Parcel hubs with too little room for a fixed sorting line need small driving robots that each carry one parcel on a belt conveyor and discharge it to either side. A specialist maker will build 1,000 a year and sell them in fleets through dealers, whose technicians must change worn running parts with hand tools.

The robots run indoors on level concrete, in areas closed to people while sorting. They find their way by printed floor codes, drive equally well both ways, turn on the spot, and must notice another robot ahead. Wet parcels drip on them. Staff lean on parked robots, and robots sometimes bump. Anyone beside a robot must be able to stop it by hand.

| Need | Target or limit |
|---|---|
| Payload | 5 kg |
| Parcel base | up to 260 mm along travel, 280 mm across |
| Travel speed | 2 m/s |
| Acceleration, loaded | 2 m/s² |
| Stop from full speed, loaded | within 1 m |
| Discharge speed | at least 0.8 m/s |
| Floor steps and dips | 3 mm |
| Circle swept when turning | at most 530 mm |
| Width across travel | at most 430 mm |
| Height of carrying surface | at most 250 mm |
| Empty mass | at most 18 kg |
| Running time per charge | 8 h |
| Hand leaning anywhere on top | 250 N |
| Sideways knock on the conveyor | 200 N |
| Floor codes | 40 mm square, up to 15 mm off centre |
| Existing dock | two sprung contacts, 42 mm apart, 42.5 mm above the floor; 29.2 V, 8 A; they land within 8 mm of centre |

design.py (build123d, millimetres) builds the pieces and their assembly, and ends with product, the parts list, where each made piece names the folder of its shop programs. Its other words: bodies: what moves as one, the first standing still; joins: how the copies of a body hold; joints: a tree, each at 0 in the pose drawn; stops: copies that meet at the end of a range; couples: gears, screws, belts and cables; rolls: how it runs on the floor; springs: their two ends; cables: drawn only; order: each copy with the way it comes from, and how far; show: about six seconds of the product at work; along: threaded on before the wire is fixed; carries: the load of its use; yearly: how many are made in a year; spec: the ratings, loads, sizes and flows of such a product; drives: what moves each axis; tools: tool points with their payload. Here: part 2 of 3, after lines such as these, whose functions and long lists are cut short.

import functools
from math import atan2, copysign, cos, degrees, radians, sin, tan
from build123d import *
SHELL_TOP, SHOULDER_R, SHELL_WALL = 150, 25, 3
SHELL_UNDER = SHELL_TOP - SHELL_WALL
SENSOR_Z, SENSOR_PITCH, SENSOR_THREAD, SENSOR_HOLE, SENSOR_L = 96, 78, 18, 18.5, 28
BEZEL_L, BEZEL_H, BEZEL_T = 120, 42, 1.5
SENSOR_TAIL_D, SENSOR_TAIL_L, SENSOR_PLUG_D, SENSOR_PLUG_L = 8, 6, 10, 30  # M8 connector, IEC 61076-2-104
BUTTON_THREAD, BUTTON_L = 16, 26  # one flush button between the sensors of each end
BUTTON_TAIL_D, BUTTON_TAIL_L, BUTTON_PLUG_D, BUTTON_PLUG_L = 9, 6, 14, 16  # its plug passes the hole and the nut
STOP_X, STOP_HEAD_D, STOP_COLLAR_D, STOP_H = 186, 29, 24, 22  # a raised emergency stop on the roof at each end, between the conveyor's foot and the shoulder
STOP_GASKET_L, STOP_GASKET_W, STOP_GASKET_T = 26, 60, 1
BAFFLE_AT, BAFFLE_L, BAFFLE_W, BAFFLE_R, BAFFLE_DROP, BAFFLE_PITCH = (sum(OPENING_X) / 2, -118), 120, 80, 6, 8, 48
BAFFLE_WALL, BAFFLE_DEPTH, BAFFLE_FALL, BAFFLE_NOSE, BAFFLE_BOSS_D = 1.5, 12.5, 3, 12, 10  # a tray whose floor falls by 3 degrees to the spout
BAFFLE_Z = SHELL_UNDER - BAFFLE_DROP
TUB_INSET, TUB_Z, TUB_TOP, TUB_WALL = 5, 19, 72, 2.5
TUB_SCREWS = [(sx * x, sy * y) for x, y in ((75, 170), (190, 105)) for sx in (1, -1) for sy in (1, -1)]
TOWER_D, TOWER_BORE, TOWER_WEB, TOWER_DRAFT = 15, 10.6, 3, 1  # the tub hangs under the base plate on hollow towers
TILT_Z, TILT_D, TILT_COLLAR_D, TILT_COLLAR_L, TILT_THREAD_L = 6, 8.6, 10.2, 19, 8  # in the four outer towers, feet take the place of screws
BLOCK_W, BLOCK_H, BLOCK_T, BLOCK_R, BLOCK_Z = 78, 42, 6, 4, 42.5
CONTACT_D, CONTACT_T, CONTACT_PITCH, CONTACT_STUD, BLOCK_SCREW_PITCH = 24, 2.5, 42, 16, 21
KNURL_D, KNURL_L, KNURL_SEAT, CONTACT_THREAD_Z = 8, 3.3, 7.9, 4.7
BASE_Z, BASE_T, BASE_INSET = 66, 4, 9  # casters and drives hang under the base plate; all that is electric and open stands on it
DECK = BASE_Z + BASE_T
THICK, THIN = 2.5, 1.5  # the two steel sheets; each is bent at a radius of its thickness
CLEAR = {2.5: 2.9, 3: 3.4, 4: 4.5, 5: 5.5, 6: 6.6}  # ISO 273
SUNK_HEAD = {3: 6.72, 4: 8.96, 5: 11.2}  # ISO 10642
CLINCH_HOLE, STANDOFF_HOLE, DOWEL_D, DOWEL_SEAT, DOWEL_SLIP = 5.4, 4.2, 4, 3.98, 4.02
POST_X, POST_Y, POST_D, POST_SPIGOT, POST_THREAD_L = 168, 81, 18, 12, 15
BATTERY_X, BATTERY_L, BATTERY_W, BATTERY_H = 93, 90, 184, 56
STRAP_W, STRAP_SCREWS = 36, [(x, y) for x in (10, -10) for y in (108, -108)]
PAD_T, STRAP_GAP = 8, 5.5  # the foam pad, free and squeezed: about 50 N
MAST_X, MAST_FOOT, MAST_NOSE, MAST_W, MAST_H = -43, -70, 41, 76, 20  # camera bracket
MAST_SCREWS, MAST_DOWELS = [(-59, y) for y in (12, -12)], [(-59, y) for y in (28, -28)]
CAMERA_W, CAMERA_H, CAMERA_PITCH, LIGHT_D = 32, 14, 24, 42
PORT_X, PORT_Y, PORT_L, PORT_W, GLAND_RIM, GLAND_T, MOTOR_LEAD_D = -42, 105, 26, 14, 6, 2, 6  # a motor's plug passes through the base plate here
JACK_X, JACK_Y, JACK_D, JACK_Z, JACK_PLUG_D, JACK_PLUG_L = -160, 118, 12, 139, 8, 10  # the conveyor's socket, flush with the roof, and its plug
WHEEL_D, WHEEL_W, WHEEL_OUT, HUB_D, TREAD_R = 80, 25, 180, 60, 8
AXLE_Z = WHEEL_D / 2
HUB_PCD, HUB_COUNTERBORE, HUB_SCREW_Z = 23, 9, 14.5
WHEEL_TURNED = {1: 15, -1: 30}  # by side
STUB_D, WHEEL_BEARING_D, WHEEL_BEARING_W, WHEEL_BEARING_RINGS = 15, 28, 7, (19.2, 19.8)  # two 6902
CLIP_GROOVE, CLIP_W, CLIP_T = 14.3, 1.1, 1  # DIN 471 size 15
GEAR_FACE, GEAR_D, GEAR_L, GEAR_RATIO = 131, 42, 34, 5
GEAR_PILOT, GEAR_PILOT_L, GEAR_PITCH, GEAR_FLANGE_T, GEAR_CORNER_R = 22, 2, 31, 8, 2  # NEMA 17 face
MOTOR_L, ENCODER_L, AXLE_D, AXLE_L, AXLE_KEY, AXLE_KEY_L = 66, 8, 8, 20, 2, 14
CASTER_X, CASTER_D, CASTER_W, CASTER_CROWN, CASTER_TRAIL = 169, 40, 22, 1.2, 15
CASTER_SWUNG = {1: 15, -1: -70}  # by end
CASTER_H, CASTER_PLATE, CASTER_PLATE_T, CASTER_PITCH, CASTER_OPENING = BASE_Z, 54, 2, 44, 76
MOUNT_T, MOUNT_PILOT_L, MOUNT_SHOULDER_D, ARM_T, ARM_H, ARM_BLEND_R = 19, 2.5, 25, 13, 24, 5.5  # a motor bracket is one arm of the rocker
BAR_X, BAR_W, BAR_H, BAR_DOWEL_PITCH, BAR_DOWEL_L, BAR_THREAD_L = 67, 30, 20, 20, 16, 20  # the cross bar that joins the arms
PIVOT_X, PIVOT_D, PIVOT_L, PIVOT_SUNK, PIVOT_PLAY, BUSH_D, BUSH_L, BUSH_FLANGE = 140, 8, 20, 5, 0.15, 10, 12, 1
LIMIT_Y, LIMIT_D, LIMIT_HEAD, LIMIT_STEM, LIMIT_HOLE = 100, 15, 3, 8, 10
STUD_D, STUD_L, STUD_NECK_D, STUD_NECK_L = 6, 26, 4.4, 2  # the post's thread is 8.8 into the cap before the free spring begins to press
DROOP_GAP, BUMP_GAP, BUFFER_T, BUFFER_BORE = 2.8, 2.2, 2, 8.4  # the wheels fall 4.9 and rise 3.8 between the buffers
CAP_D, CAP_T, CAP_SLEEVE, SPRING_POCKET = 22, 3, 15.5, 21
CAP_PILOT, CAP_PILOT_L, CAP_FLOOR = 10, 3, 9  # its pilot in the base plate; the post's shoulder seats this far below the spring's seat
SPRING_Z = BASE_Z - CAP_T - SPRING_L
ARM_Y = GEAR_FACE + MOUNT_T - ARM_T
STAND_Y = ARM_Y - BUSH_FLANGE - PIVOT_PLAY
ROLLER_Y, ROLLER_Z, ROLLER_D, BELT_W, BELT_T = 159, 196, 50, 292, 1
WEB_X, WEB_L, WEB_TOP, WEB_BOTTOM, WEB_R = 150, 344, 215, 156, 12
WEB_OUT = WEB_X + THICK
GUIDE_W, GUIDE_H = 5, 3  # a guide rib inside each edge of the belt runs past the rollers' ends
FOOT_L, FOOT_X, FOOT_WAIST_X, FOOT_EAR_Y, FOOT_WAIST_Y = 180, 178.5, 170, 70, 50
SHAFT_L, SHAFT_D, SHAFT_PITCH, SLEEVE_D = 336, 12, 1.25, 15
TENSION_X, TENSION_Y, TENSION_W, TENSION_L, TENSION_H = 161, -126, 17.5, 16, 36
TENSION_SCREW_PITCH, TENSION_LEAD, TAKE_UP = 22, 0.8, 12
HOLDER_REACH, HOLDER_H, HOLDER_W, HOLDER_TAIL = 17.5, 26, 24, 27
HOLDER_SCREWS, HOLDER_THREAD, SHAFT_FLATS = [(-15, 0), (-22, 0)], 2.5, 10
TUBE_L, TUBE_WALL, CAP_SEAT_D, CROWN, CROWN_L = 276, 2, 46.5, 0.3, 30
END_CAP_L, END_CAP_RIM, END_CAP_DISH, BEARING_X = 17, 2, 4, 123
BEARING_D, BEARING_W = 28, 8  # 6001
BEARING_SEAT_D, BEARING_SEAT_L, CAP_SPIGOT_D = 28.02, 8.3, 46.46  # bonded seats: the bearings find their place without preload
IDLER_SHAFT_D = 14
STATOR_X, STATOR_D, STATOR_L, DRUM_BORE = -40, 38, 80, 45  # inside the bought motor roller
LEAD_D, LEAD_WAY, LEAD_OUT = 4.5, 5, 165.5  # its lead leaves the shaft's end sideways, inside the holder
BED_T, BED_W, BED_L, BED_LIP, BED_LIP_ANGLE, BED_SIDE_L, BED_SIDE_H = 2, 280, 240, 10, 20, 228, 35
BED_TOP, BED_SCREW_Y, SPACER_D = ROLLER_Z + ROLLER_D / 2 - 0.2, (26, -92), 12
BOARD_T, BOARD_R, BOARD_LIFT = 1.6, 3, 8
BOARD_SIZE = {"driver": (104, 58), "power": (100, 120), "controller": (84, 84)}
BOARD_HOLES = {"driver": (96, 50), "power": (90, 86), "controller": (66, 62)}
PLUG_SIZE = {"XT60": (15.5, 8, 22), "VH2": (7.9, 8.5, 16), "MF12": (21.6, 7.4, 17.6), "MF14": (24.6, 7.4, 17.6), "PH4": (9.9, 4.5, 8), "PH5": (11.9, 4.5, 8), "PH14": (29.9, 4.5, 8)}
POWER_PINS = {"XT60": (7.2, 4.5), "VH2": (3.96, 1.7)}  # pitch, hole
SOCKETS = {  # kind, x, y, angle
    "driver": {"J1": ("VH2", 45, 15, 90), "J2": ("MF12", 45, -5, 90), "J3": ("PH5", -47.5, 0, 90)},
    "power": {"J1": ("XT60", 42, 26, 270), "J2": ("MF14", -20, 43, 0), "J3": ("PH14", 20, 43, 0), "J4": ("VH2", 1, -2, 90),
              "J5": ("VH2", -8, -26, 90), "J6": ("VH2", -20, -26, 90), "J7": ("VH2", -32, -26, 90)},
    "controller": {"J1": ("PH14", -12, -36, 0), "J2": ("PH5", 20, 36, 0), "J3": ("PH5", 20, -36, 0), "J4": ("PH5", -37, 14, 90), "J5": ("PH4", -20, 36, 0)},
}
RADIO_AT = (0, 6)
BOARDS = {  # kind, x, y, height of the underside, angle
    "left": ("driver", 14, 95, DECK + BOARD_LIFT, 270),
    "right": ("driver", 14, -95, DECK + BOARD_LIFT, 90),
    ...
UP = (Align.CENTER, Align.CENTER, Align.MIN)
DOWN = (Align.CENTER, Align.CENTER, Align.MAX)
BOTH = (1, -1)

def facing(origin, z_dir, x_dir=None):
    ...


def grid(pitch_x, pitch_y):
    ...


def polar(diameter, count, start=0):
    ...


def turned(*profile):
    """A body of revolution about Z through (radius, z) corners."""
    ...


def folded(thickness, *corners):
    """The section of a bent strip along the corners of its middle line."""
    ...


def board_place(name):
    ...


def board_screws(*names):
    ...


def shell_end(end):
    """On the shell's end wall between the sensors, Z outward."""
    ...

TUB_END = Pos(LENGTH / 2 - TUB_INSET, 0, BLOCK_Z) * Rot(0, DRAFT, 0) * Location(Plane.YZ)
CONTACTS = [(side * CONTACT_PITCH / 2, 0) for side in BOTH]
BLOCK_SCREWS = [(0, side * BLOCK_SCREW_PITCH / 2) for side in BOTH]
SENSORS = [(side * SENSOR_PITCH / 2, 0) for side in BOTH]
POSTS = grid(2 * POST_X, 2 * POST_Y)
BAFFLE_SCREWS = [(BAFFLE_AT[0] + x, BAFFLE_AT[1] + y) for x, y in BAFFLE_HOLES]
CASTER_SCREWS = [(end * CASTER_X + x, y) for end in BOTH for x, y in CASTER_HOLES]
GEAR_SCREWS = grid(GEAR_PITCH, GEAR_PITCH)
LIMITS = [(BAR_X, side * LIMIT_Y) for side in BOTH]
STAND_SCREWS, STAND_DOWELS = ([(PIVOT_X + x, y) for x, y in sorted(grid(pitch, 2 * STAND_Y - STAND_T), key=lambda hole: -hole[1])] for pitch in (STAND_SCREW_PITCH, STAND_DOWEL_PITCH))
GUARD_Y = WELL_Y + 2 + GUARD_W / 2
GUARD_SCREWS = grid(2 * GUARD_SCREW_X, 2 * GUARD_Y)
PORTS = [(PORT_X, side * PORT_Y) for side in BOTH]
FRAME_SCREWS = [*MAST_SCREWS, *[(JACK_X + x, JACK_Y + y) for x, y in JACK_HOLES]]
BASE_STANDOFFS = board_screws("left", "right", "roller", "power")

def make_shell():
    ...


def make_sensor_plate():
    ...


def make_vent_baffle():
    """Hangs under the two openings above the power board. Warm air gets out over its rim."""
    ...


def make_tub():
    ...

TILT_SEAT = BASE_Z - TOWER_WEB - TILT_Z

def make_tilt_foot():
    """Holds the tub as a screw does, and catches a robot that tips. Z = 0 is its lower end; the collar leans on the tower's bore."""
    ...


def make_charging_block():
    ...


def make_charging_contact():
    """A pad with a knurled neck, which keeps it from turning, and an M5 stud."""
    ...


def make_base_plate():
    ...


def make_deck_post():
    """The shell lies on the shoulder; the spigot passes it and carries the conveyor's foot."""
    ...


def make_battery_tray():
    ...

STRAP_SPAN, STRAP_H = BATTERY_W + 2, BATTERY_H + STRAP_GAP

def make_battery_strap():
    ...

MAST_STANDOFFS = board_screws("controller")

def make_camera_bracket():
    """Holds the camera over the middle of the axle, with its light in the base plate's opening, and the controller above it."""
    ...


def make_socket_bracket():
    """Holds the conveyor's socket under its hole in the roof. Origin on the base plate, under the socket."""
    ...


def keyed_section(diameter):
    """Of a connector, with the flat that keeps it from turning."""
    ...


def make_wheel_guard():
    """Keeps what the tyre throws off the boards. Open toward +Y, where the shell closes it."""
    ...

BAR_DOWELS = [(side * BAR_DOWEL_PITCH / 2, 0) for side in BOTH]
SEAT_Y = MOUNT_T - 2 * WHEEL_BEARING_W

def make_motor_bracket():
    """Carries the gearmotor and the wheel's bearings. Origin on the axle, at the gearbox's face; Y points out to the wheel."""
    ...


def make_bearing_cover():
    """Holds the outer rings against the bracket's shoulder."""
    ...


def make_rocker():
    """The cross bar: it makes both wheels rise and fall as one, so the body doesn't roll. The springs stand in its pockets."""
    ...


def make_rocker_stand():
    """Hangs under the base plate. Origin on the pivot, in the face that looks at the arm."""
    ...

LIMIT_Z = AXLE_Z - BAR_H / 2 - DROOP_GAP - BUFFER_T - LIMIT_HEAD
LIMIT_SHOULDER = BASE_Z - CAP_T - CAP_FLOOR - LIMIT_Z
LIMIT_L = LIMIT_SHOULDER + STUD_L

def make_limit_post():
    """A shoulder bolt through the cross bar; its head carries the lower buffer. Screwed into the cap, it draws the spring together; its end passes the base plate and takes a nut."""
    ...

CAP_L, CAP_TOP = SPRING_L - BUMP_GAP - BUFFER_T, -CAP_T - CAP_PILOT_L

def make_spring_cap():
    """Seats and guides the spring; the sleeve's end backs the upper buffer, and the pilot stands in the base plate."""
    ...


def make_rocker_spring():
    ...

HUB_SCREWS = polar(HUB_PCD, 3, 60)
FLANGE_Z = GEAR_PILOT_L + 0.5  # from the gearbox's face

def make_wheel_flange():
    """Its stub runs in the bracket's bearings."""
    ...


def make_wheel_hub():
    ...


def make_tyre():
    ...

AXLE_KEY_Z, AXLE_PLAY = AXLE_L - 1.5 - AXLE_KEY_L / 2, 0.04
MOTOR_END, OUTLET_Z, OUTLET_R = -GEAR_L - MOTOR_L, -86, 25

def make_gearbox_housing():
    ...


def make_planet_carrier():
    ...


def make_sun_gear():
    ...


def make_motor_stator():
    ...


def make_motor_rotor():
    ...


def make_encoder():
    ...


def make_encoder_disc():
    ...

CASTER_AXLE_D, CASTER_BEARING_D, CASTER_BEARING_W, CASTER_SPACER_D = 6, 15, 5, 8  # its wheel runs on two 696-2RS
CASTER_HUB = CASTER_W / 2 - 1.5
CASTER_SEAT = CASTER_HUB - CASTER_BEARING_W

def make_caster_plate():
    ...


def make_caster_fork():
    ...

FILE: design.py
def make_caster_wheel():
    r, side, seat = CASTER_D / 2, CASTER_W / 2, CASTER_BEARING_D / 2
    half = [(r - CASTER_CROWN, side), (14, side), (13, CASTER_HUB), (seat, CASTER_HUB), (seat, CASTER_SEAT), (seat - 1, CASTER_SEAT)]
    with BuildPart() as wheel:
        with BuildSketch(Plane.XZ) as section:
            with BuildLine():
                Polyline(*half, *[(x, -z) for x, z in reversed(half)])
                ThreePointArc((r - CASTER_CROWN, -side), (r, 0), half[0])
            make_face()
            fillet(section.vertices().group_by(Axis.X)[-1], 4)
        revolve(axis=Axis.Z)
    return wheel.part


# ---------------------------------------------------------------- conveyor
SHAFT_HOLE, SHAFT_SLOT = SHAFT_D + 0.2, SHAFT_D + 0.5
TENSION_SCREWS = [(TENSION_Y, ROLLER_Z + side * TENSION_SCREW_PITCH / 2) for side in BOTH]
HOLDER_HOLES = [(ROLLER_Y + y, ROLLER_Z + z) for y, z in HOLDER_SCREWS]
BED_SCREWS = [(y, ROLLER_Z) for y in BED_SCREW_Y]
FOOT_HOLE = 5.6


def web_outline():
    """A bracket's web above its bend, in Y and Z."""
    with BuildSketch() as web:
        with Locations((0, (WEB_TOP + WEB_BOTTOM) / 2)):
            Rectangle(WEB_L, WEB_TOP - WEB_BOTTOM)
        fillet(web.vertices().group_by(Axis.Y)[-1], WEB_R)
        fillet(web.vertices().group_by(Axis.Y)[0], 2)
        with Locations((0, WEB_BOTTOM)):
            Rectangle(FOOT_L, 2 * (WEB_BOTTOM - SHELL_TOP - 2 * THICK))
        with Locations((ROLLER_Y, ROLLER_Z)):
            Circle(SHAFT_HOLE / 2, mode=Mode.SUBTRACT)
        with Locations((-WEB_L / 2, ROLLER_Z)):  # the idler's slot
            SlotCenterToCenter(2 * (WEB_L / 2 - ROLLER_Y + TAKE_UP), SHAFT_SLOT, mode=Mode.SUBTRACT)
    return web.sketch


def foot_outline():
    """A bracket's foot beyond its bend, in X and Y."""
    half = [(WEB_X + 2 * THICK, FOOT_L / 2), (FOOT_X, FOOT_L / 2), (FOOT_X, FOOT_EAR_Y), (FOOT_WAIST_X, FOOT_WAIST_Y)]
    with BuildSketch() as foot:
        with BuildLine():
            Polyline(*half, *[(x, -y) for x, y in reversed(half)], close=True)
        make_face()
        fillet(foot.vertices().filter_by(lambda v: v.X > FOOT_WAIST_X - 1), 4)
    return foot.sketch


def conveyor_bracket(end):
    with BuildPart() as bracket:
        extrude(Plane.YZ.offset(WEB_X) * web_outline(), THICK, dir=(1, 0, 0))
        extrude(Pos(0, 0, SHELL_TOP) * foot_outline(), THICK, dir=(0, 0, 1))
        corner = (WEB_X + THICK / 2, SHELL_TOP + THICK / 2)
        extrude(Plane.XZ * folded(THICK, (corner[0], WEB_BOTTOM), corner, (FOOT_WAIST_X - 5, corner[1])), FOOT_L / 2, both=True)
        with Locations(*[(POST_X, side * POST_Y, SHELL_TOP + THICK) for side in BOTH]):
            CounterSinkHole(FOOT_HOLE / 2, SUNK_HEAD[4] / 2, counter_sink_angle=90)
        with Locations(Plane.YZ.offset(WEB_OUT)):
            with Locations(*BED_SCREWS):
                CounterSinkHole(FOOT_HOLE / 2, SUNK_HEAD[4] / 2, counter_sink_angle=90)
            with Locations(*TENSION_SCREWS):
                Hole(CLINCH_HOLE / 2)
            if end < 0:
                with Locations(*HOLDER_HOLES):
                    Hole(HOLDER_THREAD / 2)
    return bracket.part


def make_conveyor_bracket_a():
    return conveyor_bracket(1)


def make_conveyor_bracket_b():
    with BuildPart() as bracket:
        add(mirror(conveyor_bracket(-1), Plane.YZ, mode=Mode.PRIVATE))
    return bracket.part


HOLDER_TAIL_H = 16


def holder_base():
    """The holder's tail and its hole, which fits the flats of the motor shaft."""
    with BuildSketch() as tail:
        with Locations(((HOLDER_W / 2 - HOLDER_TAIL) / 2, 0)):
            Rectangle(HOLDER_W / 2 + HOLDER_TAIL, HOLDER_TAIL_H)
        fillet(tail.vertices().group_by(Axis.X)[0], 2)
    with BuildSketch() as holes:
        Circle(SHAFT_HOLE / 2)
        Rectangle(HOLDER_W, SHAFT_FLATS + 0.2, mode=Mode.INTERSECT)
        with Locations(*HOLDER_SCREWS):
            Circle(CLEAR[HOLDER_THREAD] / 2)
    return tail.sketch, holes.sketch


def make_shaft_holder():
    y = (HOLDER_H - THIN) / 2
    tail, holes = holder_base()
    with BuildPart() as holder:
        extrude(Plane.YZ * folded(THIN, (-y, HOLDER_REACH), (-y, THIN / 2), (y, THIN / 2), (y, HOLDER_REACH)), HOLDER_W / 2, both=True)
        extrude(tail, THIN, dir=(0, 0, 1))
        extrude(holes, THIN, dir=(0, 0, 1), mode=Mode.SUBTRACT)
    return holder.part


TENSION_SINK = 6


def make_tension_block():
    """Z = 0 lies on the web; X is along the tension screw."""
    with BuildPart() as block:
        Box(TENSION_L, TENSION_H, TENSION_W, align=UP)
        chamfer(block.edges().filter_by(Axis.X).group_by(Axis.Z)[-1], 1)
        with Locations(Plane.YZ):
            with Locations((0, TENSION_X - WEB_OUT)):
                Hole(5.3 / 2)
        with Locations(*[(0, z - ROLLER_Z, TENSION_W) for _, z in TENSION_SCREWS]):
            CounterBoreHole(CLEAR[4] / 2, 4, TENSION_SINK)
    return block.part


def make_slider_bed():
    """Carries the upper run."""
    x, z, lip = (BED_W - BED_T) / 2, -BED_T / 2, radians(BED_LIP_ANGLE)
    tip = (BED_L / 2 + BED_LIP * cos(lip), z - BED_LIP * sin(lip))
    with BuildPart() as bed:
        extrude(Plane.XZ * folded(BED_T, (-x, -BED_SIDE_H), (-x, z), (x, z), (x, -BED_SIDE_H)), BED_SIDE_L / 2, both=True)
        fillet(bed.edges().filter_by(Axis.X).group_by(Axis.Z)[0], 5)
        extrude(Plane.YZ * folded(BED_T, (-tip[0], tip[1]), (-BED_L / 2, z), (BED_L / 2, z), tip), BED_W / 2 - 3 * BED_T, both=True)
        with Locations(Plane.YZ):
            with Locations(*[(y, height - BED_TOP) for y, height in BED_SCREWS]):
                Hole(CLINCH_HOLE / 2)
    return bed.part


SPACER_L = WEB_X - BED_W / 2


def make_bed_spacer():
    r, bore = SPACER_D / 2, CLEAR[4] / 2
    return turned((bore, 0), (r - 0.3, 0), (r, 0.3), (r, SPACER_L - 0.3), (r - 0.3, SPACER_L), (bore, SPACER_L))


CAP_SEAT_L = END_CAP_L - END_CAP_RIM + 1


def make_idler_tube():
    r, seat, end = ROLLER_D / 2, CAP_SEAT_D / 2, TUBE_L / 2
    half = [(r, end - CROWN_L), (r - CROWN, end), (seat + 0.4, end), (seat, end - 0.7), (seat, end - CAP_SEAT_L), (r - TUBE_WALL, end - CAP_SEAT_L)]  # crowned
    return turned(*half, *[(x, -z) for x, z in reversed(half)])


def make_end_cap():
    """Z = 0 is its inner face, where the bearing goes in.."""
    seat, bore, rim, top = CAP_SPIGOT_D / 2, BEARING_SEAT_D / 2, ROLLER_D / 2 - CROWN, END_CAP_L
    return turned((bore + 0.5, 0), (seat - 0.5, 0), (seat, 1), (seat, top - END_CAP_RIM), (rim, top - END_CAP_RIM), (rim, top), (21, top), (19, top - END_CAP_DISH),
                  (11, top - END_CAP_DISH), (11, BEARING_SEAT_L), (bore, BEARING_SEAT_L), (bore, 0.5))


def make_idler_shaft():
    r, end = SHAFT_D / 2, SHAFT_L / 2
    half = [(IDLER_SHAFT_D / 2, BEARING_X), (r, BEARING_X), (r, end - 0.8), (r - 0.8, end), (0, end)]
    with BuildPart() as shaft:
        add(turned(*half, *[(x, -z) for x, z in reversed(half)]))
        with Locations(Plane.YZ):
            with Locations((0, TENSION_X), (0, -TENSION_X)):
                Hole(5 / 2)
    return shaft.part


SLEEVE_PLAY, SLEEVE_BORE = 0.2, 12.1
SLEEVE_L = WEB_X - BEARING_X - BEARING_W - SLEEVE_PLAY


def make_shaft_sleeve():
    return make_ring(SLEEVE_BORE, SLEEVE_D, SLEEVE_L)


# The bought motor roller. Its shaft is hollow, with M12 x 1.25 at both ends and flats at end B.
FLATS_Z, THREAD_Z = -WEB_OUT + 1.5, WEB_OUT - 1


def make_roller_stator():
    """The shaft with the windings."""
    r, end, bore, body = SHAFT_D / 2, SHAFT_L / 2, LEAD_WAY / 2, SLEEVE_D / 2
    half = [(body + 1, BEARING_X), (body, BEARING_X), (body, WEB_X), (r, WEB_X), (r, end - 0.8), (r - 0.8, end), (bore, end)]
    with BuildPart() as stator:
        add(turned(*half, *[(x, -z) for x, z in reversed(half)]))
        with Locations((0, 0, STATOR_X - STATOR_L / 2)):
            add(make_ring(SLEEVE_D, STATOR_D, STATOR_L))
        with Locations(*[(0, side * (SHAFT_FLATS / 2 + 2), FLATS_Z) for side in BOTH]):
            Box(SHAFT_D, 4, SHAFT_L, align=DOWN, mode=Mode.SUBTRACT)
        with Locations((-r, 0, -WEB_OUT)):  # the lead lies in this slot
            Box(SHAFT_D, LEAD_WAY, SHAFT_L, align=DOWN, mode=Mode.SUBTRACT)
    return stator.part


def make_roller_rotor():
    """The drum with its magnets and end caps."""
    r, end, seat = ROLLER_D / 2, BEARING_X + END_CAP_L, BEARING_X + BEARING_W
    half = [(r, end - CROWN_L), (r - CROWN, end), (21, end), (19, end - END_CAP_DISH), (11, end - END_CAP_DISH), (11, seat), (BEARING_D / 2, seat), (BEARING_D / 2, BEARING_X), (DRUM_BORE / 2, BEARING_X)]
    with BuildPart() as rotor:
        add(turned(*half, *[(x, -z) for x, z in reversed(half)]))
        with Locations((0, 0, STATOR_X - STATOR_L / 2)):
            add(make_ring(STATOR_D + 1, DRUM_BORE, STATOR_L))
    return rotor.part


def make_belt():
    with BuildPart() as belt:
        with BuildSketch(Plane.YZ):
            SlotCenterToCenter(2 * ROLLER_Y, ROLLER_D + 2 * BELT_T)
            SlotCenterToCenter(2 * ROLLER_Y, ROLLER_D, mode=Mode.SUBTRACT)
        extrude(amount=BELT_W / 2, both=True)
        with BuildSketch(*[Plane.YZ.offset(side * (BELT_W - GUIDE_W) / 2) for side in BOTH]):
            SlotCenterToCenter(2 * ROLLER_Y, ROLLER_D)
            SlotCenterToCenter(2 * ROLLER_Y, ROLLER_D - 2 * GUIDE_H, mode=Mode.SUBTRACT)
        extrude(amount=GUIDE_W / 2, both=True)
    return belt.part


# ---------------------------------------------------------------- electrics
def bare_board(kind):
    with BuildPart() as board:
        with BuildSketch():
            RectangleRounded(*BOARD_SIZE[kind], BOARD_R)
            with Locations(*grid(*BOARD_HOLES[kind])):
                Circle(1.6, mode=Mode.SUBTRACT)
            for plug, x, y, angle in SOCKETS[kind].values():
                if plug in POWER_PINS:
                    pitch, hole = POWER_PINS[plug]
                    with Locations(*[(x + u, y + v) for u, v in polar(pitch, 2, angle)]):
                        Circle(hole / 2, mode=Mode.SUBTRACT)
        extrude(amount=BOARD_T)
    return board.part


def make_driver_board():
    return bare_board("driver")


def make_power_board():
    return bare_board("power")


def make_controller_board():
    return bare_board("controller")


def make_plug(kind):
    """A header with its keyed plug in it."""
    length, width, height = PLUG_SIZE[kind]
    with BuildPart() as plug:
        Box(length, width, 0.6 * height, align=UP)
        Box(length - 1.2, width - 1, height, align=UP)
        with Locations((0, width / 2 - 0.5, 0)):
            Box(length / 4, 1, 0.85 * height, align=UP)
    return plug.part


def make_block(length, width, height, radius):
    with BuildPart() as block:
        with BuildSketch():
            RectangleRounded(length, width, radius)
        extrude(amount=height)
    return block.part


def make_battery():
    with BuildPart() as battery:
        Box(BATTERY_L, BATTERY_W, BATTERY_H, align=UP)
        fillet(battery.edges(), 4)
    return battery.part


def make_camera():
    """Hangs from z = 0 and looks down. Lens and light are sealed, and no glass lies between them and the floor."""
    with BuildPart() as camera:
        with BuildSketch():
            RectangleRounded(CAMERA_W, CAMERA_W, 3)
        extrude(amount=-CAMERA_H)
        add(turned((0, -CAMERA_H), (9, -CAMERA_H), (9, -20), (7, -20), (7, -27), (5, -27), (5, -26), (0, -26)))
        with Locations(*grid(CAMERA_PITCH, CAMERA_PITCH)):
            Hole(1.5, 7)
    return camera.part


def make_ring_light():
    with BuildPart() as light:
        add(turned((7, -20), (LIGHT_D / 2, -20), (LIGHT_D / 2, -23), (7, -23)))
        with Locations(*[(x, y, -23) for x, y in polar(32, 12)]):
            Cylinder(2, 2, align=DOWN)
    return light.part


SENSOR_BACK, BUTTON_BACK = SENSOR_TAIL_L - SENSOR_L, BUTTON_TAIL_L - BUTTON_L


def make_range_sensor():
    r, tail = SENSOR_THREAD / 2, SENSOR_TAIL_D / 2
    return turned((0, 1.7), (7.5, 1.7), (7.5, 2), (9.7, 2), (10.5, 1.2), (10.5, 0), (r, 0), (r, SENSOR_BACK), (tail, SENSOR_BACK), (tail, 0.5 - SENSOR_L), (tail - 0.5, -SENSOR_L), (0, -SENSOR_L))


def make_sensor_plug():
    """Moulded on the harness. Z = 0 is its mouth."""
    r, bore, floor = SENSOR_PLUG_D / 2, SENSOR_TAIL_D / 2, -SENSOR_TAIL_L - 1
    return turned((0, floor), (bore, floor), (bore, 0), (r, 0), (r, 8 - SENSOR_PLUG_L), (3, -SENSOR_PLUG_L), (0, -SENSOR_PLUG_L))


def make_button():
    r = BUTTON_THREAD / 2
    with BuildPart() as button:
        add(turned((0, 1.5), (6, 1.5), (6, 0.8), (6.4, 0.8), (6.4, 1.5), (8.5, 1.5), (9, 1), (9, 0), (r, 0), (r, -12), (7, -12), (7, BUTTON_BACK), (0, BUTTON_BACK)))
        extrude(Pos(0, 0, BUTTON_BACK) * keyed_section(BUTTON_TAIL_D), BUTTON_TAIL_L, dir=(0, 0, -1))
        chamfer(button.edges().group_by(Axis.Z)[0], 0.5)
    return button.part


def make_emergency_stop():
    """The flush button's body under a raised head. Z = 0 bears on the gasket."""
    collar, head = STOP_COLLAR_D / 2, STOP_HEAD_D / 2
    with BuildPart() as stop:
        add(make_button())
        add(turned((0, 0), (collar, 0), (collar, 3), (8, 5), (8, 11), (head, 13), (head, STOP_H - 3), (head - 3, STOP_H), (0, STOP_H)))
    return stop.part


def make_stop_gasket():
    """Seals the hole in the roof, and is the yellow ground of the red head."""
    with BuildPart() as gasket:
        with BuildSketch():
            RectangleRounded(STOP_GASKET_L, STOP_GASKET_W, 4)
            Circle(BUTTON_THREAD / 2 + 0.15, mode=Mode.SUBTRACT)
        extrude(amount=STOP_GASKET_T)
    return gasket.part


def make_button_plug():
    """On the harness; it pushes onto the button's terminals. Z = 0 is its mouth."""
    r = BUTTON_PLUG_D / 2
    with BuildPart() as plug:
        add(turned((0, 0), (r, 0), (r, 4 - BUTTON_PLUG_L), (4, -BUTTON_PLUG_L), (0, -BUTTON_PLUG_L)))
        extrude(keyed_section(BUTTON_TAIL_D - 0.02), BUTTON_TAIL_L + 0.5, dir=(0, 0, -1), mode=Mode.SUBTRACT)
    return plug.part


GLAND_L, GLAND_W, GLAND_R, GLAND_SLOT = PORT_L + 2 * GLAND_RIM, PORT_W + 2 * GLAND_RIM, 4, PORT_L - 1


def make_lead_gland():
    """Closes a port in the base plate; its lips hold the motor's lead and give way to the plug."""
    with BuildPart() as gland:
        with BuildSketch():
            RectangleRounded(GLAND_L, GLAND_W, GLAND_R)
            SlotOverall(GLAND_SLOT, MOTOR_LEAD_D, mode=Mode.SUBTRACT)
        extrude(amount=GLAND_T)
    return gland.part


JACK_H, JACK_TAIL, JACK_GRIP_D, JACK_GRIP_L = SHELL_TOP - JACK_Z, 11, 9.5, 14
JUNCTION_X, JUNCTION_L, JUNCTION_W, JUNCTION_H = 160, 24, 28, 17


def make_conveyor_socket():
    """Z = 0 bears under the bracket."""
    bore = JACK_PLUG_D / 2
    with BuildPart() as socket:
        extrude(keyed_section(JACK_D), JACK_H, dir=(0, 0, 1))
        add(turned((0, 0), (8, 0), (8, -3), (5, -3), (5, -JACK_TAIL), (0, -JACK_TAIL)))
        with Locations((0, 0, JACK_H)):
            CounterSinkHole(bore, bore + 0.5, JACK_PLUG_L, 90)
    return socket.part


SOCKET_RING_D, SOCKET_RING_Z = 20, THICK + 3  # it lies on the socket's nut
SOCKET_RING_T = SHELL_UNDER - JACK_Z - SOCKET_RING_Z


def make_socket_ring():
    """Soft foam, drawn as it lies squeezed round the socket and under the roof."""
    with BuildPart() as ring:
        Cylinder(SOCKET_RING_D / 2, SOCKET_RING_T, align=UP)
        extrude(keyed_section(JACK_D), SOCKET_RING_T, dir=(0, 0, 1), mode=Mode.SUBTRACT)
    return ring.part


def make_conveyor_plug():
    """Moulded on the roller's lead, and slim enough for web, holder and nut to pass over it."""
    nose, grip = JACK_PLUG_D / 2 + 0.01, JACK_GRIP_D / 2
    return turned((0, 0.5 - JACK_PLUG_L), (nose - 0.5, 0.5 - JACK_PLUG_L), (nose, 1 - JACK_PLUG_L), (nose, 0), (grip, 0), (grip, JACK_GRIP_L - 4), (3, JACK_GRIP_L), (0, JACK_GRIP_L))


def make_antenna():
    return turned((0, 0), (10, 0), (10, 4), (4, 7), (3, 38), (2, 40), (0, 40))


SADDLE_EYE = 9  # height of the middle of its opening


def make_cable_saddle():
    """Cables pass along X."""
    with BuildPart() as saddle:
        Box(12, 20, 2, align=UP)
        with BuildSketch(Plane.YZ):
            with Locations((0, SADDLE_EYE)):
                RectangleRounded(17, 17, 3)
                RectangleRounded(14, 14, 1.5, mode=Mode.SUBTRACT)
        extrude(amount=2.5, both=True)
    return saddle.part


LUG_L, LUG_T = 16, 0.8


def make_ring_terminal():
    with BuildPart() as lug:
        add(make_ring(5.3, 10, LUG_T))
        with Locations((0, 6.5, 0)):
            Box(4, 6, LUG_T, align=UP)
        with Locations(facing((0, 9, 2), (0, 1, 0))):
            Cylinder(2, LUG_L - 9, align=UP)
    return lug.part


# ---------------------------------------------------------------- standard parts
HEX_KEY = {2.5: 1.5, 3: 2, 4: 2.5, 5: 3}


def make_ring(bore, outside, length):
    return turned((bore / 2, 0), (outside / 2, 0), (outside / 2, length), (bore / 2, length))


def socket_screw(d, length, head, key, depth):
    """head: its (radius, z) corners from the shank outward and up."""
    top = head[-1][1]
    with BuildPart() as screw:
        add(turned((0, -length), (0.38 * d, -length), (d / 2, 0.12 * d - length), *head, (0, top)))
        with BuildSketch(Plane.XY.offset(top)):
            RegularPolygon(key / 2, 6, major_radius=False)
        extrude(amount=-depth, mode=Mode.SUBTRACT)
    return screw.part


def make_cap_screw(d, length):
    r = {4: 3.5, 5: 4.25, 6: 5}[d]
    return socket_screw(d, length, [(d / 2, 0), (r, 0), (r, 0.9 * d), (0.9 * r, d)], d - 1, 0.55 * d)


def make_button_screw(d, length):
    r, h = 0.95 * d, 0.55 * d
    return socket_screw(d, length, [(d / 2, 0), (r, 0), (r, 0.15 * h), (0.9 * r, 0.4 * h), (0.7 * r, 0.75 * h), (0.42 * r, h)], HEX_KEY[d], 0.6 * h)


def make_sunk_screw(d, length):
    r = SUNK_HEAD[d] / 2
    return socket_screw(d, length, [(d / 2, d / 2 - r), (r, 0)], HEX_KEY[d], 0.44 * d)


def make_pivot_screw():
    """ISO 7379."""
    shoulder = PIVOT_D / 2 - 0.015
    return socket_screw(6, PIVOT_L + 11, [(3, -PIVOT_L), (shoulder, -PIVOT_L), (shoulder, 0), (6.5, 0), (6.5, 5), (6, 5.5)], 4, 3.3)


def make_tapping_screw():
    with BuildPart() as screw:
        add(turned((0, -9.5), (0.3, -9.5), (1.45, -7.2), (1.45, 0), (2.75, 0), (2.75, 1.4), (1.8, 2.4), (0, 2.4)))
        with Locations((0, 0, 2.4), Pos(0, 0, 2.4) * Rot(0, 0, 90)):
            Box(2.8, 0.6, 1.3, align=DOWN, mode=Mode.SUBTRACT)
    return screw.part


def make_nut(d, flats, height, collar=0):
    r, bevel = flats / 2, 0.06 * flats
    with BuildPart() as nut:
        with BuildSketch():
            RegularPolygon(r, 6, major_radius=False)
        extrude(amount=height)
        add(turned((d / 2, 0), (r, 0), (1.16 * r, bevel), (1.16 * r, height - bevel), (r, height), (d / 2, height)), mode=Mode.INTERSECT)
        if collar:
            add(turned((d / 2, height), (0.94 * r, height), (0.8 * r, height + collar), (d / 2, height + collar)))
    return nut.part


def make_flange_nut():
    """DIN 6926 M6, with a nylon insert."""
    with BuildPart() as nut:
        add(make_nut(STUD_D, 10, 6, 2))
        add(turned((STUD_D / 2, 0), (7.1, 0), (7.1, 1.1), (4.9, 2), (STUD_D / 2, 2)))
    return nut.part


def make_clinch_nut():
    return turned((2, -0.9), (CLINCH_HOLE / 2, -0.9), (CLINCH_HOLE / 2, 0), (3.95, 0), (3.95, 2), (2, 2))


def make_dowel(length):
    r = DOWEL_D / 2
    return turned((0, 0), (r - 0.4, 0), (r, 0.4), (r, length - 0.4), (r - 0.4, length), (0, length))


def make_key(size, length):
    with BuildPart() as key:
        with BuildSketch(Plane.YZ):
            SlotOverall(length, size, rotation=90)
        extrude(amount=size)
    return key.part


def make_circlip():
    with BuildPart() as clip:
        add(make_ring(CLIP_GROOVE, 18.7, CLIP_T))
        Box(STUB_D, 2, 3 * CLIP_T, align=(Align.MIN, Align.CENTER, Align.CENTER), mode=Mode.SUBTRACT)
    return clip.part


def make_pivot_bush():
    bore = PIVOT_D / 2 + 0.02
    return turned((bore, BUSH_FLANGE - BUSH_L), (BUSH_D / 2, BUSH_FLANGE - BUSH_L), (BUSH_D / 2, 0), (7.5, 0), (7.5, BUSH_FLANGE), (bore, BUSH_FLANGE))


# ---------------------------------------------------------------- places
X, Y, Z = (1, 0, 0), (0, 1, 0), (0, 0, 1)
FLIP = Rot(180, 0, 0)
ROLLER_AXIS = {side: facing((0, side * ROLLER_Y, ROLLER_Z), X, Y) for side in BOTH}  # Z along the shaft, X to the left
MOUNT = {side: Pos(0, side * GEAR_FACE, AXLE_Z) * Rot(90 - 90 * side, 0, 0) for side in BOTH}
GEAR = {side: facing((0, side * GEAR_FACE, AXLE_Z), (0, side, 0), (side, 0, 0)) for side in BOTH}
CASE = {side: GEAR[side] * Rot(0, 0, -90 * side) for side in BOTH}  # both leads leave toward end B
AXLE = {side: GEAR[side] * Rot(0, 0, WHEEL_TURNED[side]) for side in BOTH}
WHEEL = {side: AXLE[side] * Pos(0, 0, WHEEL_OUT - WHEEL_W - GEAR_FACE) for side in BOTH}
FORK = {end: Pos(end * CASTER_X, 0, 0) * Rot(0, 0, CASTER_SWUNG[end]) for end in BOTH}
CASTER_AXLE = {end: FORK[end] * facing((CASTER_TRAIL, 0, CASTER_D / 2), Y) for end in BOTH}
HOLDER = facing((-WEB_OUT, ROLLER_Y, ROLLER_Z), (-1, 0, 0), Y)
JACK = Pos(JACK_X, JACK_Y, JACK_Z)
ROOF_STOP = {end: Pos(end * STOP_X, 0, SHELL_TOP + STOP_GASKET_T) for end in BOTH}
ANTENNA_AT = (-195, 72)
SADDLES = [  # two on the base plate, two under the roof
    Pos(105, -128, DECK),
    Pos(-108, 0, DECK) * Rot(0, 0, 90),
    Pos(80, 106, SHELL_UNDER) * FLIP,
    Pos(-80, 106, SHELL_UNDER) * FLIP,
]
PLUGS = {kind: [(name, ref) for name in BOARDS for ref, socket in SOCKETS[BOARDS[name][0]].items() if socket[0] == kind] for kind in PLUG_SIZE}


def on_web(end, y, z, out=0):
    return facing((end * (WEB_OUT + out), y, z), (end, 0, 0), Y)


def at_side(side, x, y):
    """On the axle's level, looking out to that side."""
    return facing((x, side * y, AXLE_Z), (0, side, 0), X)


def on_shaft(side, end, z):
    """On the motor roller's (1) or the idler's (-1) shaft, z from its middle, looking outward."""
    return ROLLER_AXIS[side] * Rot(90 - 90 * end, 0, 0) * Pos(0, 0, z)


def plug_place(name, ref):
    _, x, y, angle = SOCKETS[BOARDS[name][0]][ref]
    return board_place(name) * Pos(x, y, BOARD_T) * Rot(0, 0, angle)


if __name__ == "__main__":
    sunk_4x10, sunk_4x16, sunk_5x16 = make_sunk_screw(4, 10), make_sunk_screw(4, 16), make_sunk_screw(5, 16)
    button_3x6, button_3x8, button_4x8, cap_4x16 = make_button_screw(3, 6), make_button_screw(3, 8), make_button_screw(4, 8), make_cap_screw(4, 16)
    post, clinch_nut, dowel, standoff = make_deck_post(), make_clinch_nut(), make_dowel(10), make_ring(3, STANDOFF_HOLE, BASE_T + BOARD_LIFT)
    mount, flange, hub, tyre = make_motor_bracket(), make_wheel_flange(), make_wheel_hub(), make_tyre()
    caster_plate, caster_fork, caster_wheel = make_caster_plate(), make_caster_fork(), make_caster_wheel()
    end_cap, sleeve, driver, guard = make_end_cap(), make_shaft_sleeve(), make_driver_board(), make_wheel_guard()
    plugs = {kind: make_plug(kind) for kind in PLUG_SIZE}
    wheel_bearings = [GEAR[side] * Pos(0, 0, z) for side in BOTH for z in (SEAT_Y, SEAT_Y + WHEEL_BEARING_W)]
    inside_tub = TUB_END * FLIP * Pos(0, 0, TUB_WALL)
    assembly = Compound(children=[
        Pos(0, 0, BASE_Z) * make_base_plate(),  # Base plate-1
        Location() * make_tub(),  # Tub-1
        Location() * make_shell(),  # Shell-1
        *[Pos(x, y, BASE_Z - TOWER_WEB) * FLIP * button_4x8 for x, y in TUB_SCREWS[:4]],  # Tub screw
        *[Pos(x, y, TILT_Z) * make_tilt_foot() for x, y in TUB_SCREWS[4:]],  # Tilt foot
        *[Pos(x, y, DECK) * post for x, y in POSTS],  # Deck post
        *[Pos(x, y, BASE_Z) * FLIP * sunk_5x16 for x, y in POSTS],  # Post screw
        *[Pos(x, y, BASE_Z) * FLIP * sunk_4x10 for x, y in FRAME_SCREWS],  # Frame screw
        *[Pos(x, y, DECK + THICK) * clinch_nut for x, y in FRAME_SCREWS],  # Frame nut
        *[Pos(x, y, DECK) * FLIP * dowel for x, y in STAND_DOWELS],  # Stand dowel
        *[Pos(x, y, BASE_Z) * dowel for x, y in MAST_DOWELS],  # Dowel
        *[Pos(0, side * GUARD_Y, DECK) * Rot(0, 0, 90 - 90 * side) * guard for side in BOTH],  # Wheel guard
        *[Pos(x, y, DECK + THIN) * make_button_screw(4, 6) for x, y in GUARD_SCREWS],  # Guard screw
        *[Pos(x, y, DECK) * Rot(0, 0, 90) * make_lead_gland() for x, y in PORTS],  # Lead gland

        *[MOUNT[side] * mount for side in BOTH],  # Motor bracket
        *[CASE[side] * make_gearbox_housing() for side in BOTH],  # Gearbox housing
        *[GEAR[side] * Pos(0, 0, z) * make_ring(10, 18.96, 5) for side in BOTH for z in (-4, -12)],  # Output bearing
        *[AXLE[side] * make_planet_carrier() for side in BOTH],  # Planet carrier
        *[GEAR[side] * make_sun_gear() for side in BOTH],  # Sun gear
        *[CASE[side] * make_motor_stator() for side in BOTH],  # Motor stator
        *[GEAR[side] * make_motor_rotor() for side in BOTH],  # Motor rotor
        *[GEAR[side] * Pos(0, 0, z) * make_ring(5.04, 16, 5) for side in BOTH for z in (-GEAR_L - 6, MOTOR_END + 1)],  # Motor bearing
        *[GEAR[side] * Pos(0, 0, MOTOR_END) * make_encoder() for side in BOTH],  # Encoder
        *[GEAR[side] * Pos(0, 0, MOTOR_END) * make_encoder_disc() for side in BOTH],  # Encoder disc

        *[GEAR[side] * Pos(0, 0, MOUNT_T) * make_bearing_cover() for side in BOTH],  # Bearing cover
        *[GEAR[side] * Pos(x, y, MOUNT_T + THIN) * make_button_screw(3, 25) for side in BOTH for x, y in GEAR_SCREWS],  # Gearbox screw
        *[AXLE[side] * Pos(AXLE_D / 2 - 1.2, 0, AXLE_KEY_Z) * make_key(AXLE_KEY, AXLE_KEY_L) for side in BOTH],  # Axle key
        *[AXLE[side] * Pos(0, 0, FLANGE_Z) * flange for side in BOTH],  # Wheel flange
        *[place * make_ring(STUB_D, WHEEL_BEARING_RINGS[0], WHEEL_BEARING_W) for place in wheel_bearings],  # Wheel bearing inner ring
        *[place * make_ring(WHEEL_BEARING_RINGS[1], WHEEL_BEARING_D, WHEEL_BEARING_W) for place in wheel_bearings],  # Wheel bearing outer ring
        *[AXLE[side] * Pos(0, 0, SEAT_Y - CLIP_T) * make_circlip() for side in BOTH],  # Circlip
        *[WHEEL[side] * hub for side in BOTH],  # Wheel hub
        *[WHEEL[side] * tyre for side in BOTH],  # Tyre
        *[WHEEL[side] * Pos(x, y, HUB_SCREW_Z) * cap_4x16 for side in BOTH for x, y in HUB_SCREWS],  # Hub screw

        Pos(BAR_X, 0, AXLE_Z) * make_rocker(),  # Rocker-1
        *[at_side(side, BAR_X + x, ARM_Y - BAR_DOWEL_L / 2) * make_dowel(BAR_DOWEL_L) for side in BOTH for x, _ in BAR_DOWELS],  # Rocker dowel
        *[at_side(side, BAR_X, ARM_Y + ARM_T) * make_cap_screw(6, 30) for side in BOTH],  # Rocker screw
        *[at_side(side, PIVOT_X, ARM_Y) * FLIP * make_pivot_bush() for side in BOTH],  # Pivot bush
        *[at_side(side, PIVOT_X, STAND_Y - PIVOT_SUNK + PIVOT_L) * make_pivot_screw() for side in BOTH],  # Pivot screw
        *[Pos(PIVOT_X, side * STAND_Y, AXLE_Z) * Rot(0, 0, 90 - 90 * side) * make_rocker_stand() for side in BOTH],  # Rocker stand
        *[Pos(x, y, DECK) * make_cap_screw(5, 16) for x, y in STAND_SCREWS],  # Stand screw
        *[Pos(x, y, LIMIT_Z) * make_limit_post() for x, y in LIMITS],  # Limit post
        *[Pos(x, y, z) * make_ring(BUFFER_BORE, LIMIT_D, BUFFER_T) for z in (LIMIT_Z + LIMIT_HEAD, SPRING_Z + BUMP_GAP) for x, y in LIMITS],  # Buffer
        *[Pos(x, y, SPRING_Z) * make_rocker_spring() for x, y in LIMITS],  # Rocker spring
        *[Pos(x, y, BASE_Z - CAP_T) * FLIP * make_spring_cap() for x, y in LIMITS],  # Spring cap
        *[Pos(x, y, DECK) * make_flange_nut() for x, y in LIMITS],  # Limit post nut

        *[Pos(end * CASTER_X, 0, 0) * caster_plate for end in BOTH],  # Caster plate
        *[FORK[end] * caster_fork for end in BOTH],  # Caster fork
        *[CASTER_AXLE[end] * caster_wheel for end in BOTH],  # Caster wheel
        *[CASTER_AXLE[end] * Pos(0, 0, z) * make_ring(CASTER_AXLE_D + 0.04, CASTER_BEARING_D, CASTER_BEARING_W) for end in BOTH for z in (-CASTER_HUB, CASTER_SEAT)],  # Caster bearing
        *[Pos(x, y, CASTER_H - CASTER_PLATE_T) * FLIP * make_button_screw(4, 10) for x, y in CASTER_SCREWS],  # Caster screw
        *[Pos(x, y, DECK) * clinch_nut for x, y in CASTER_SCREWS],  # Caster nut

        Pos(BATTERY_X, 0, DECK) * make_battery_tray(),  # Battery tray-1
        Pos(BATTERY_X, 0, DECK + THIN) * make_battery(),  # Battery-1
        Pos(BATTERY_X, 0, DECK + THIN + STRAP_H - PAD_T) * make_block(STRAP_W - 6, BATTERY_W - 20, PAD_T, 2),  # Battery pad-1
        Pos(BATTERY_X, 0, DECK + THIN) * make_battery_strap(),  # Battery strap-1
        *[Pos(BATTERY_X + x, y, DECK + 2 * THIN) * make_ring(4.3, 9, 0.8) for x, y in STRAP_SCREWS],  # Strap washer
        *[Pos(BATTERY_X + x, y, DECK + 2 * THIN + 0.8) * make_cap_screw(4, 8) for x, y in STRAP_SCREWS],  # Strap screw
        Pos(0, 0, DECK) * make_camera_bracket(),  # Camera bracket-1
        Pos(0, 0, DECK + MAST_H) * make_camera(),  # Camera-1
        Pos(0, 0, DECK + MAST_H) * make_ring_light(),  # Ring light-1
        *[Pos(x, y, DECK + MAST_H + THICK) * button_3x8 for x, y in grid(CAMERA_PITCH, CAMERA_PITCH)],  # Camera screw
        *[Pos(x, y, BASE_Z) * standoff for x, y in BASE_STANDOFFS],  # Standoff
        *[Pos(x, y, DECK + MAST_H) * make_ring(3, STANDOFF_HOLE, 10) for x, y in MAST_STANDOFFS],  # Controller standoff
        *[board_place(name) * driver for name in ("left", "right", "roller")],  # Driver board
        board_place("power") * make_power_board(),  # Power board-1
        board_place("controller") * make_controller_board(),  # Controller board-1
        *[Pos(x, y, BOARDS[name][3] + BOARD_T) * button_3x6 for name in BOARDS for x, y in board_screws(name)],  # Board screw
        *[plug_place(*plug) * plugs["XT60"] for plug in PLUGS["XT60"]],  # Battery plug
        *[plug_place(*plug) * plugs["VH2"] for plug in PLUGS["VH2"]],  # Supply plug
        *[plug_place(*plug) * plugs["MF12"] for plug in PLUGS["MF12"]],  # Motor plug
        *[plug_place(*plug) * plugs["MF14"] for plug in PLUGS["MF14"]],  # Shell plug
        *[plug_place(*plug) * plugs["PH4"] for plug in PLUGS["PH4"]],  # Signal plug
        *[plug_place(*plug) * plugs["PH5"] for plug in PLUGS["PH5"]],  # Bus plug
        *[plug_place(*plug) * plugs["PH14"] for plug in PLUGS["PH14"]],  # Logic plug
        board_place("controller") * Pos(*RADIO_AT, BOARD_T) * make_block(18, 19.2, 3.2, 0.5),  # Radio module-1
        *[place * make_cable_saddle() for place in SADDLES],  # Cable saddle
        Pos(*ANTENNA_AT, DECK) * make_antenna(),  # Antenna-1
        Pos(JACK_X, JACK_Y, DECK) * make_socket_bracket(),  # Socket bracket-1
        JACK * make_conveyor_socket(),  # Conveyor socket-1
        JACK * Pos(0, 0, THICK) * make_nut(JACK_D, 15, 3),  # Socket nut-1
        JACK * Pos(0, 0, SOCKET_RING_Z) * make_socket_ring(),  # Socket ring-1
        JACK * Pos(0, 0, JACK_H) * make_conveyor_plug(),  # Conveyor plug-1

        TUB_END * make_charging_block(),  # Charging block-1
        *[TUB_END * Pos(x, y, BLOCK_T) * sunk_4x16 for x, y in BLOCK_SCREWS],  # Charging block screw
        *[inside_tub * Pos(x, -y) * make_nut(4, 7, 3.2, 1.8) for x, y in BLOCK_SCREWS],  # Charging block nut
        *[TUB_END * Pos(x, y, BLOCK_T - CONTACT_T) * FLIP * make_charging_contact() for x, y in CONTACTS],  # Charging contact
        *[inside_tub * Pos(x, y, z) * make_nut(5, 8, 2.5) for z in (0, 2.5 + LUG_T) for x, y in CONTACTS],  # Contact nut
        *[inside_tub * Pos(x, y, 2.5) * Rot(0, 0, 180) * make_ring_terminal() for x, y in CONTACTS],  # Ring terminal
        *[shell_end(end) * make_sensor_plate() for end in BOTH],  # Sensor plate
        *[shell_end(end) * Pos(x, y, BEZEL_T) * make_range_sensor() for end in BOTH for x, y in SENSORS],  # Range sensor
        *[shell_end(end) * Pos(x, y, -SHELL_WALL) * FLIP * make_nut(SENSOR_THREAD, 24, 4) for end in BOTH for x, y in SENSORS],  # Sensor nut
        *[shell_end(end) * Pos(x, y, BEZEL_T + SENSOR_BACK) * make_sensor_plug() for end in BOTH for x, y in SENSORS],  # Sensor plug
        shell_end(1) * make_button(),  # Stop button-1
        shell_end(-1) * make_button(),  # Main switch-1
        *[Pos(end * STOP_X, 0, SHELL_TOP) * make_stop_gasket() for end in BOTH],  # Stop gasket
        *[ROOF_STOP[end] * make_emergency_stop() for end in BOTH],  # Emergency stop
        *[place * Pos(0, 0, -SHELL_WALL) * FLIP * make_nut(BUTTON_THREAD, 19, 3) for place in (shell_end(1), shell_end(-1), Pos(STOP_X, 0, SHELL_TOP), Pos(-STOP_X, 0, SHELL_TOP))],  # Switch nut
        *[place * Pos(0, 0, BUTTON_BACK) * make_button_plug() for place in (shell_end(1), shell_end(-1), ROOF_STOP[1], ROOF_STOP[-1])],  # Button plug
        Pos(*BAFFLE_AT, BAFFLE_Z) * make_vent_baffle(),  # Vent baffle-1
        *[Pos(x, y, BAFFLE_Z - BAFFLE_WALL) * FLIP * make_tapping_screw() for x, y in BAFFLE_SCREWS],  # Baffle screw
        *[Pos(end * JUNCTION_X, 0, SHELL_UNDER - JUNCTION_H) * make_block(JUNCTION_L, JUNCTION_W, JUNCTION_H, 3) for end in BOTH],  # Harness junction

        Location() * make_conveyor_bracket_a(),  # Conveyor bracket A-1
        Location() * make_conveyor_bracket_b(),  # Conveyor bracket B-1
        *[Pos(x, y, SHELL_TOP + THICK) * sunk_4x16 for x, y in POSTS],  # Foot screw
        Pos(0, 0, BED_TOP) * make_slider_bed(),  # Slider bed-1
        *[on_web(end, y, z, -THICK - SPACER_L - BED_T) * FLIP * clinch_nut for end in BOTH for y, z in BED_SCREWS],  # Bed nut
        *[on_web(end, y, z, -THICK - SPACER_L) * make_bed_spacer() for end in BOTH for y, z in BED_SCREWS],  # Bed spacer
        *[on_web(end, y, z) * make_sunk_screw(4, 20) for end in BOTH for y, z in BED_SCREWS],  # Bed screw
        ROLLER_AXIS[1] * make_roller_stator(),  # Roller stator-1
        ROLLER_AXIS[1] * make_roller_rotor(),  # Roller rotor-1
        *[on_shaft(1, end, BEARING_X) * make_ring(SLEEVE_D + 0.04, BEARING_D, BEARING_W) for end in BOTH],  # Roller bearing
        ROLLER_AXIS[-1] * make_idler_shaft(),  # Idler shaft-1
        ROLLER_AXIS[-1] * make_idler_tube(),  # Idler tube-1
        *[on_shaft(-1, end, BEARING_X) * end_cap for end in BOTH],  # End cap
        *[on_shaft(-1, end, BEARING_X) * make_ring(SHAFT_D, 17.1, BEARING_W) for end in BOTH],  # Bearing inner ring
        *[on_shaft(-1, end, BEARING_X) * make_ring(17.7, BEARING_D, BEARING_W) for end in BOTH],  # Bearing outer ring
        *[on_shaft(-1, end, BEARING_X + BEARING_W) * sleeve for end in BOTH],  # Shaft sleeve
        HOLDER * make_shaft_holder(),  # Shaft holder-1
        *[HOLDER * Pos(x, y, THIN) * make_button_screw(HOLDER_THREAD, 4) for x, y in HOLDER_SCREWS],  # Holder screw
        on_shaft(1, 1, WEB_OUT) * make_ring(12.1, 18, 1),  # Shaft washer-1
        on_shaft(1, 1, WEB_OUT + 1) * Rot(0, 0, 30) * make_nut(SHAFT_D, 18, 6),  # Shaft nut-1
        on_shaft(1, -1, WEB_OUT + THIN) * Rot(0, 0, 30) * make_nut(SHAFT_D, 17, 6),  # Holder nut-1
        *[on_web(end, TENSION_Y, ROLLER_Z) * make_tension_block() for end in BOTH],  # Tension block
        *[on_web(end, y, z, TENSION_W - TENSION_SINK) * cap_4x16 for end in BOTH for y, z in TENSION_SCREWS],  # Tension block screw
        *[on_web(end, y, z, -THICK) * FLIP * clinch_nut for end in BOTH for y, z in TENSION_SCREWS],  # Web nut
        *[facing((end * TENSION_X, TENSION_Y + TENSION_L / 2 + 0.05, ROLLER_Z), Y) * make_cap_screw(5, 45) for end in BOTH],  # Tension screw
        *[facing((end * TENSION_X, TENSION_Y - TENSION_L / 2, ROLLER_Z), (0, -1, 0)) * make_nut(5, 8, 4.7, 1.5) for end in BOTH],  # Tension nut
        Pos(0, 0, ROLLER_Z) * make_belt(),  # Belt-1
    ])


# ---------------------------------------------------------------- product
def c(piece, *numbers):
    """The names of copies."""
    return [f"{piece}-{number}" for number in numbers]


def run(piece, first, last):
    return c(piece, *range(first, last + 1))


def made(piece, material, finish, **more):
    return {piece: {"folder": piece.lower().replace(" ", "_"), "material": material, "finish": finish, **more}}


def bought(piece, name, finish=None, **more):
    return {piece: {"bought": name, **({"finish": finish} if finish else {}), **more}}


def thread(male, d, pitch, start, stop, x=0, y=0):
    return {"male": male, "d": d, "pitch": pitch, "from": [x, y, start], "to": [x, y, stop]}


def put(copies, way=None, travel=30):
    copies = [copies] if isinstance(copies, str) else copies
    return {"put": copies, "from": list(way), "travel": travel} if way else {"put": copies}


def group(name, *steps):
    return {"group": name, "steps": list(steps)}


def spot(place, *offset):
    return (place * Pos(*offset)).position if offset else place.position


def heading(place, sign=1):
    return Plane(place).z_dir * sign


def lead(d, finish, *corners):
    """A cable along straight runs between corners, which are rounded to 3.6 diameters."""
    points = [Vector(corner) for corner in corners]
    ways = [(b - a).normalized() for a, b in zip(points, points[1:])]
    through = [(points[0], ways[0])]
    for corner, before, after in zip(points[1:], ways, ways[1:]):
        back = 3.6 * d * tan(radians(before.get_angle(after)) / 2)
        through += [(corner - before * back, before), (corner + after * back, after)]
    through.append((points[-1], ways[-1]))
    return {"d": d, "finish": finish, "through": [["frame", [round(v, 2) for v in point], [round(v, 3) for v in way]] for point, way in through]}


def at_plug(name, ref, height, across=0):
    """Where a cable leaves a plug, and the corner above it."""
    top = spot(plug_place(name, ref), across, 0, PLUG_SIZE[SOCKETS[BOARDS[name][0]][ref][0]][2])
    return [top, Vector(top.X, top.Y, height)]


def between(d, finish, start, stop, *via):
    return lead(d, finish, *start, *via, *reversed(stop))


RED, BLACK, GREY = "red rubber", "black rubber", "grey rubber"
POLES = ((-1, RED), (1, BLACK))
STEEL, FRAME_STEEL, ALUMINIUM, DARK, ANODISED = "steel DC01", "structural steel S355", "aluminium 6061-T6", "#2e2e30 paint", "#202021 anodised"
GEARMOTOR = "42 mm planetary gearbox 5:1 with NEMA 17 face and sealed brushless servo motor 24 V 63 W 3000 rpm, Hall sensors and 1024-line magnetic encoder"
ROLLER_MOTOR = "direct-drive brushless motor roller 50 x 280, 24 V 40 W 400 rpm, with Hall sensors, M12 x 1.25 shaft and lead"
CASTER = "swivel castor 40 x 22, 66 high, 40 kg, ball race, wheel on two sealed ball bearings 696-2RS, plate 54 x 54 with holes at 44 x 44"
CAMERA = "sealed floor-code camera 12 V 2 W with ring light"
DOWNWARD, BACK, RIGHT = (0, 0, -1), (-1, 0, 0), (0, -1, 0)
SIDES, ENDS = ((1, "left", 1), (2, "right", -1)), ((1, "A", 1), (2, "B", -1))  # copy, name, sign

pieces = {
    **made("Shell", "ABS", "#777778 plastic"),
    **made("Tub", "ABS", "#202021 plastic"),
    **made("Tilt foot", "free-cutting steel 11SMnPb30", "zinc steel", threads=[thread(True, 4, 0.7, TILT_SEAT, TILT_SEAT + TILT_THREAD_L)]),
    **made("Sensor plate", "ABS", "#3c3c3e plastic"),
    **made("Vent baffle", "ABS", "#080808 plastic"),
    **made("Lead gland", "rubber EPDM", "black rubber"),
    **made("Stop gasket", "rubber EPDM", "#f2c200 rubber"),
    **made("Charging block", "acetal (POM)", "#1c1c1c plastic"),
    **made("Charging contact", "brass C360", "nickel", threads=[thread(True, 5, 0.8, CONTACT_THREAD_Z, CONTACT_STUD)]),
    **made("Base plate", ALUMINIUM, ANODISED),
    **made("Deck post", ALUMINIUM, "aluminium"),
    **made("Battery tray", STEEL, "zinc steel"),
    **made("Battery strap", STEEL, "zinc steel"),
    **made("Camera bracket", FRAME_STEEL, "zinc steel"),
    **made("Socket bracket", FRAME_STEEL, "zinc steel"),
    **made("Wheel guard", STEEL, DARK),
    **made("Rocker", ALUMINIUM, "aluminium"),
    **made("Rocker stand", ALUMINIUM, "aluminium"),
    **made("Limit post", "free-cutting steel 11SMnPb30", "zinc steel", threads=[thread(True, STUD_D, 1, LIMIT_SHOULDER + STUD_NECK_L, LIMIT_L)]),
    **made("Spring cap", "free-cutting steel 11SMnPb30", "zinc steel", threads=[thread(False, STUD_D, 1, CAP_FLOOR, CAP_TOP)]),
    **made("Rocker spring", "spring steel", "spring steel"),
    **made("Motor bracket", ALUMINIUM, ANODISED),
    **made("Bearing cover", STEEL, "blackened steel"),
    **made("Wheel flange", "steel C45", "blackened steel"),
    **made("Wheel hub", ALUMINIUM, "#c4c4c4 paint"),
    **made("Tyre", "TPU", "#b8202a plastic"),
    **made("Conveyor bracket A", FRAME_STEEL, DARK),
    **made("Conveyor bracket B", FRAME_STEEL, DARK),
    **made("Shaft holder", STEEL, DARK),
    **made("Tension block", "mild steel S235", "blackened steel"),
    **made("Slider bed", "aluminium 5052-H32", "aluminium"),
    **made("Bed spacer", ALUMINIUM, ANODISED),
    **made("Idler shaft", "steel C45", "blackened steel",
           threads=[{"male": False, "d": 5, "pitch": TENSION_LEAD, "from": [SHAFT_D / 2, 0, end * TENSION_X], "to": [-SHAFT_D / 2, 0, end * TENSION_X]} for end in BOTH]),
    **made("Idler tube", ALUMINIUM, "aluminium"),
    **made("End cap", ALUMINIUM, "aluminium"),
    **made("Shaft sleeve", "free-cutting steel 11SMnPb30", "blackened steel"),
    **made("Driver board", "FR4", "green plastic"),
    **made("Power board", "FR4", "green plastic"),
    **made("Controller board", "FR4", "green plastic"),

    **bought("Gearbox housing", GEARMOTOR, "blackened steel", material="steel", grams=190, threads=[thread(False, 3, 0.5, 0, 1 - GEAR_FLANGE_T, x, y) for x, y in GEAR_SCREWS]),
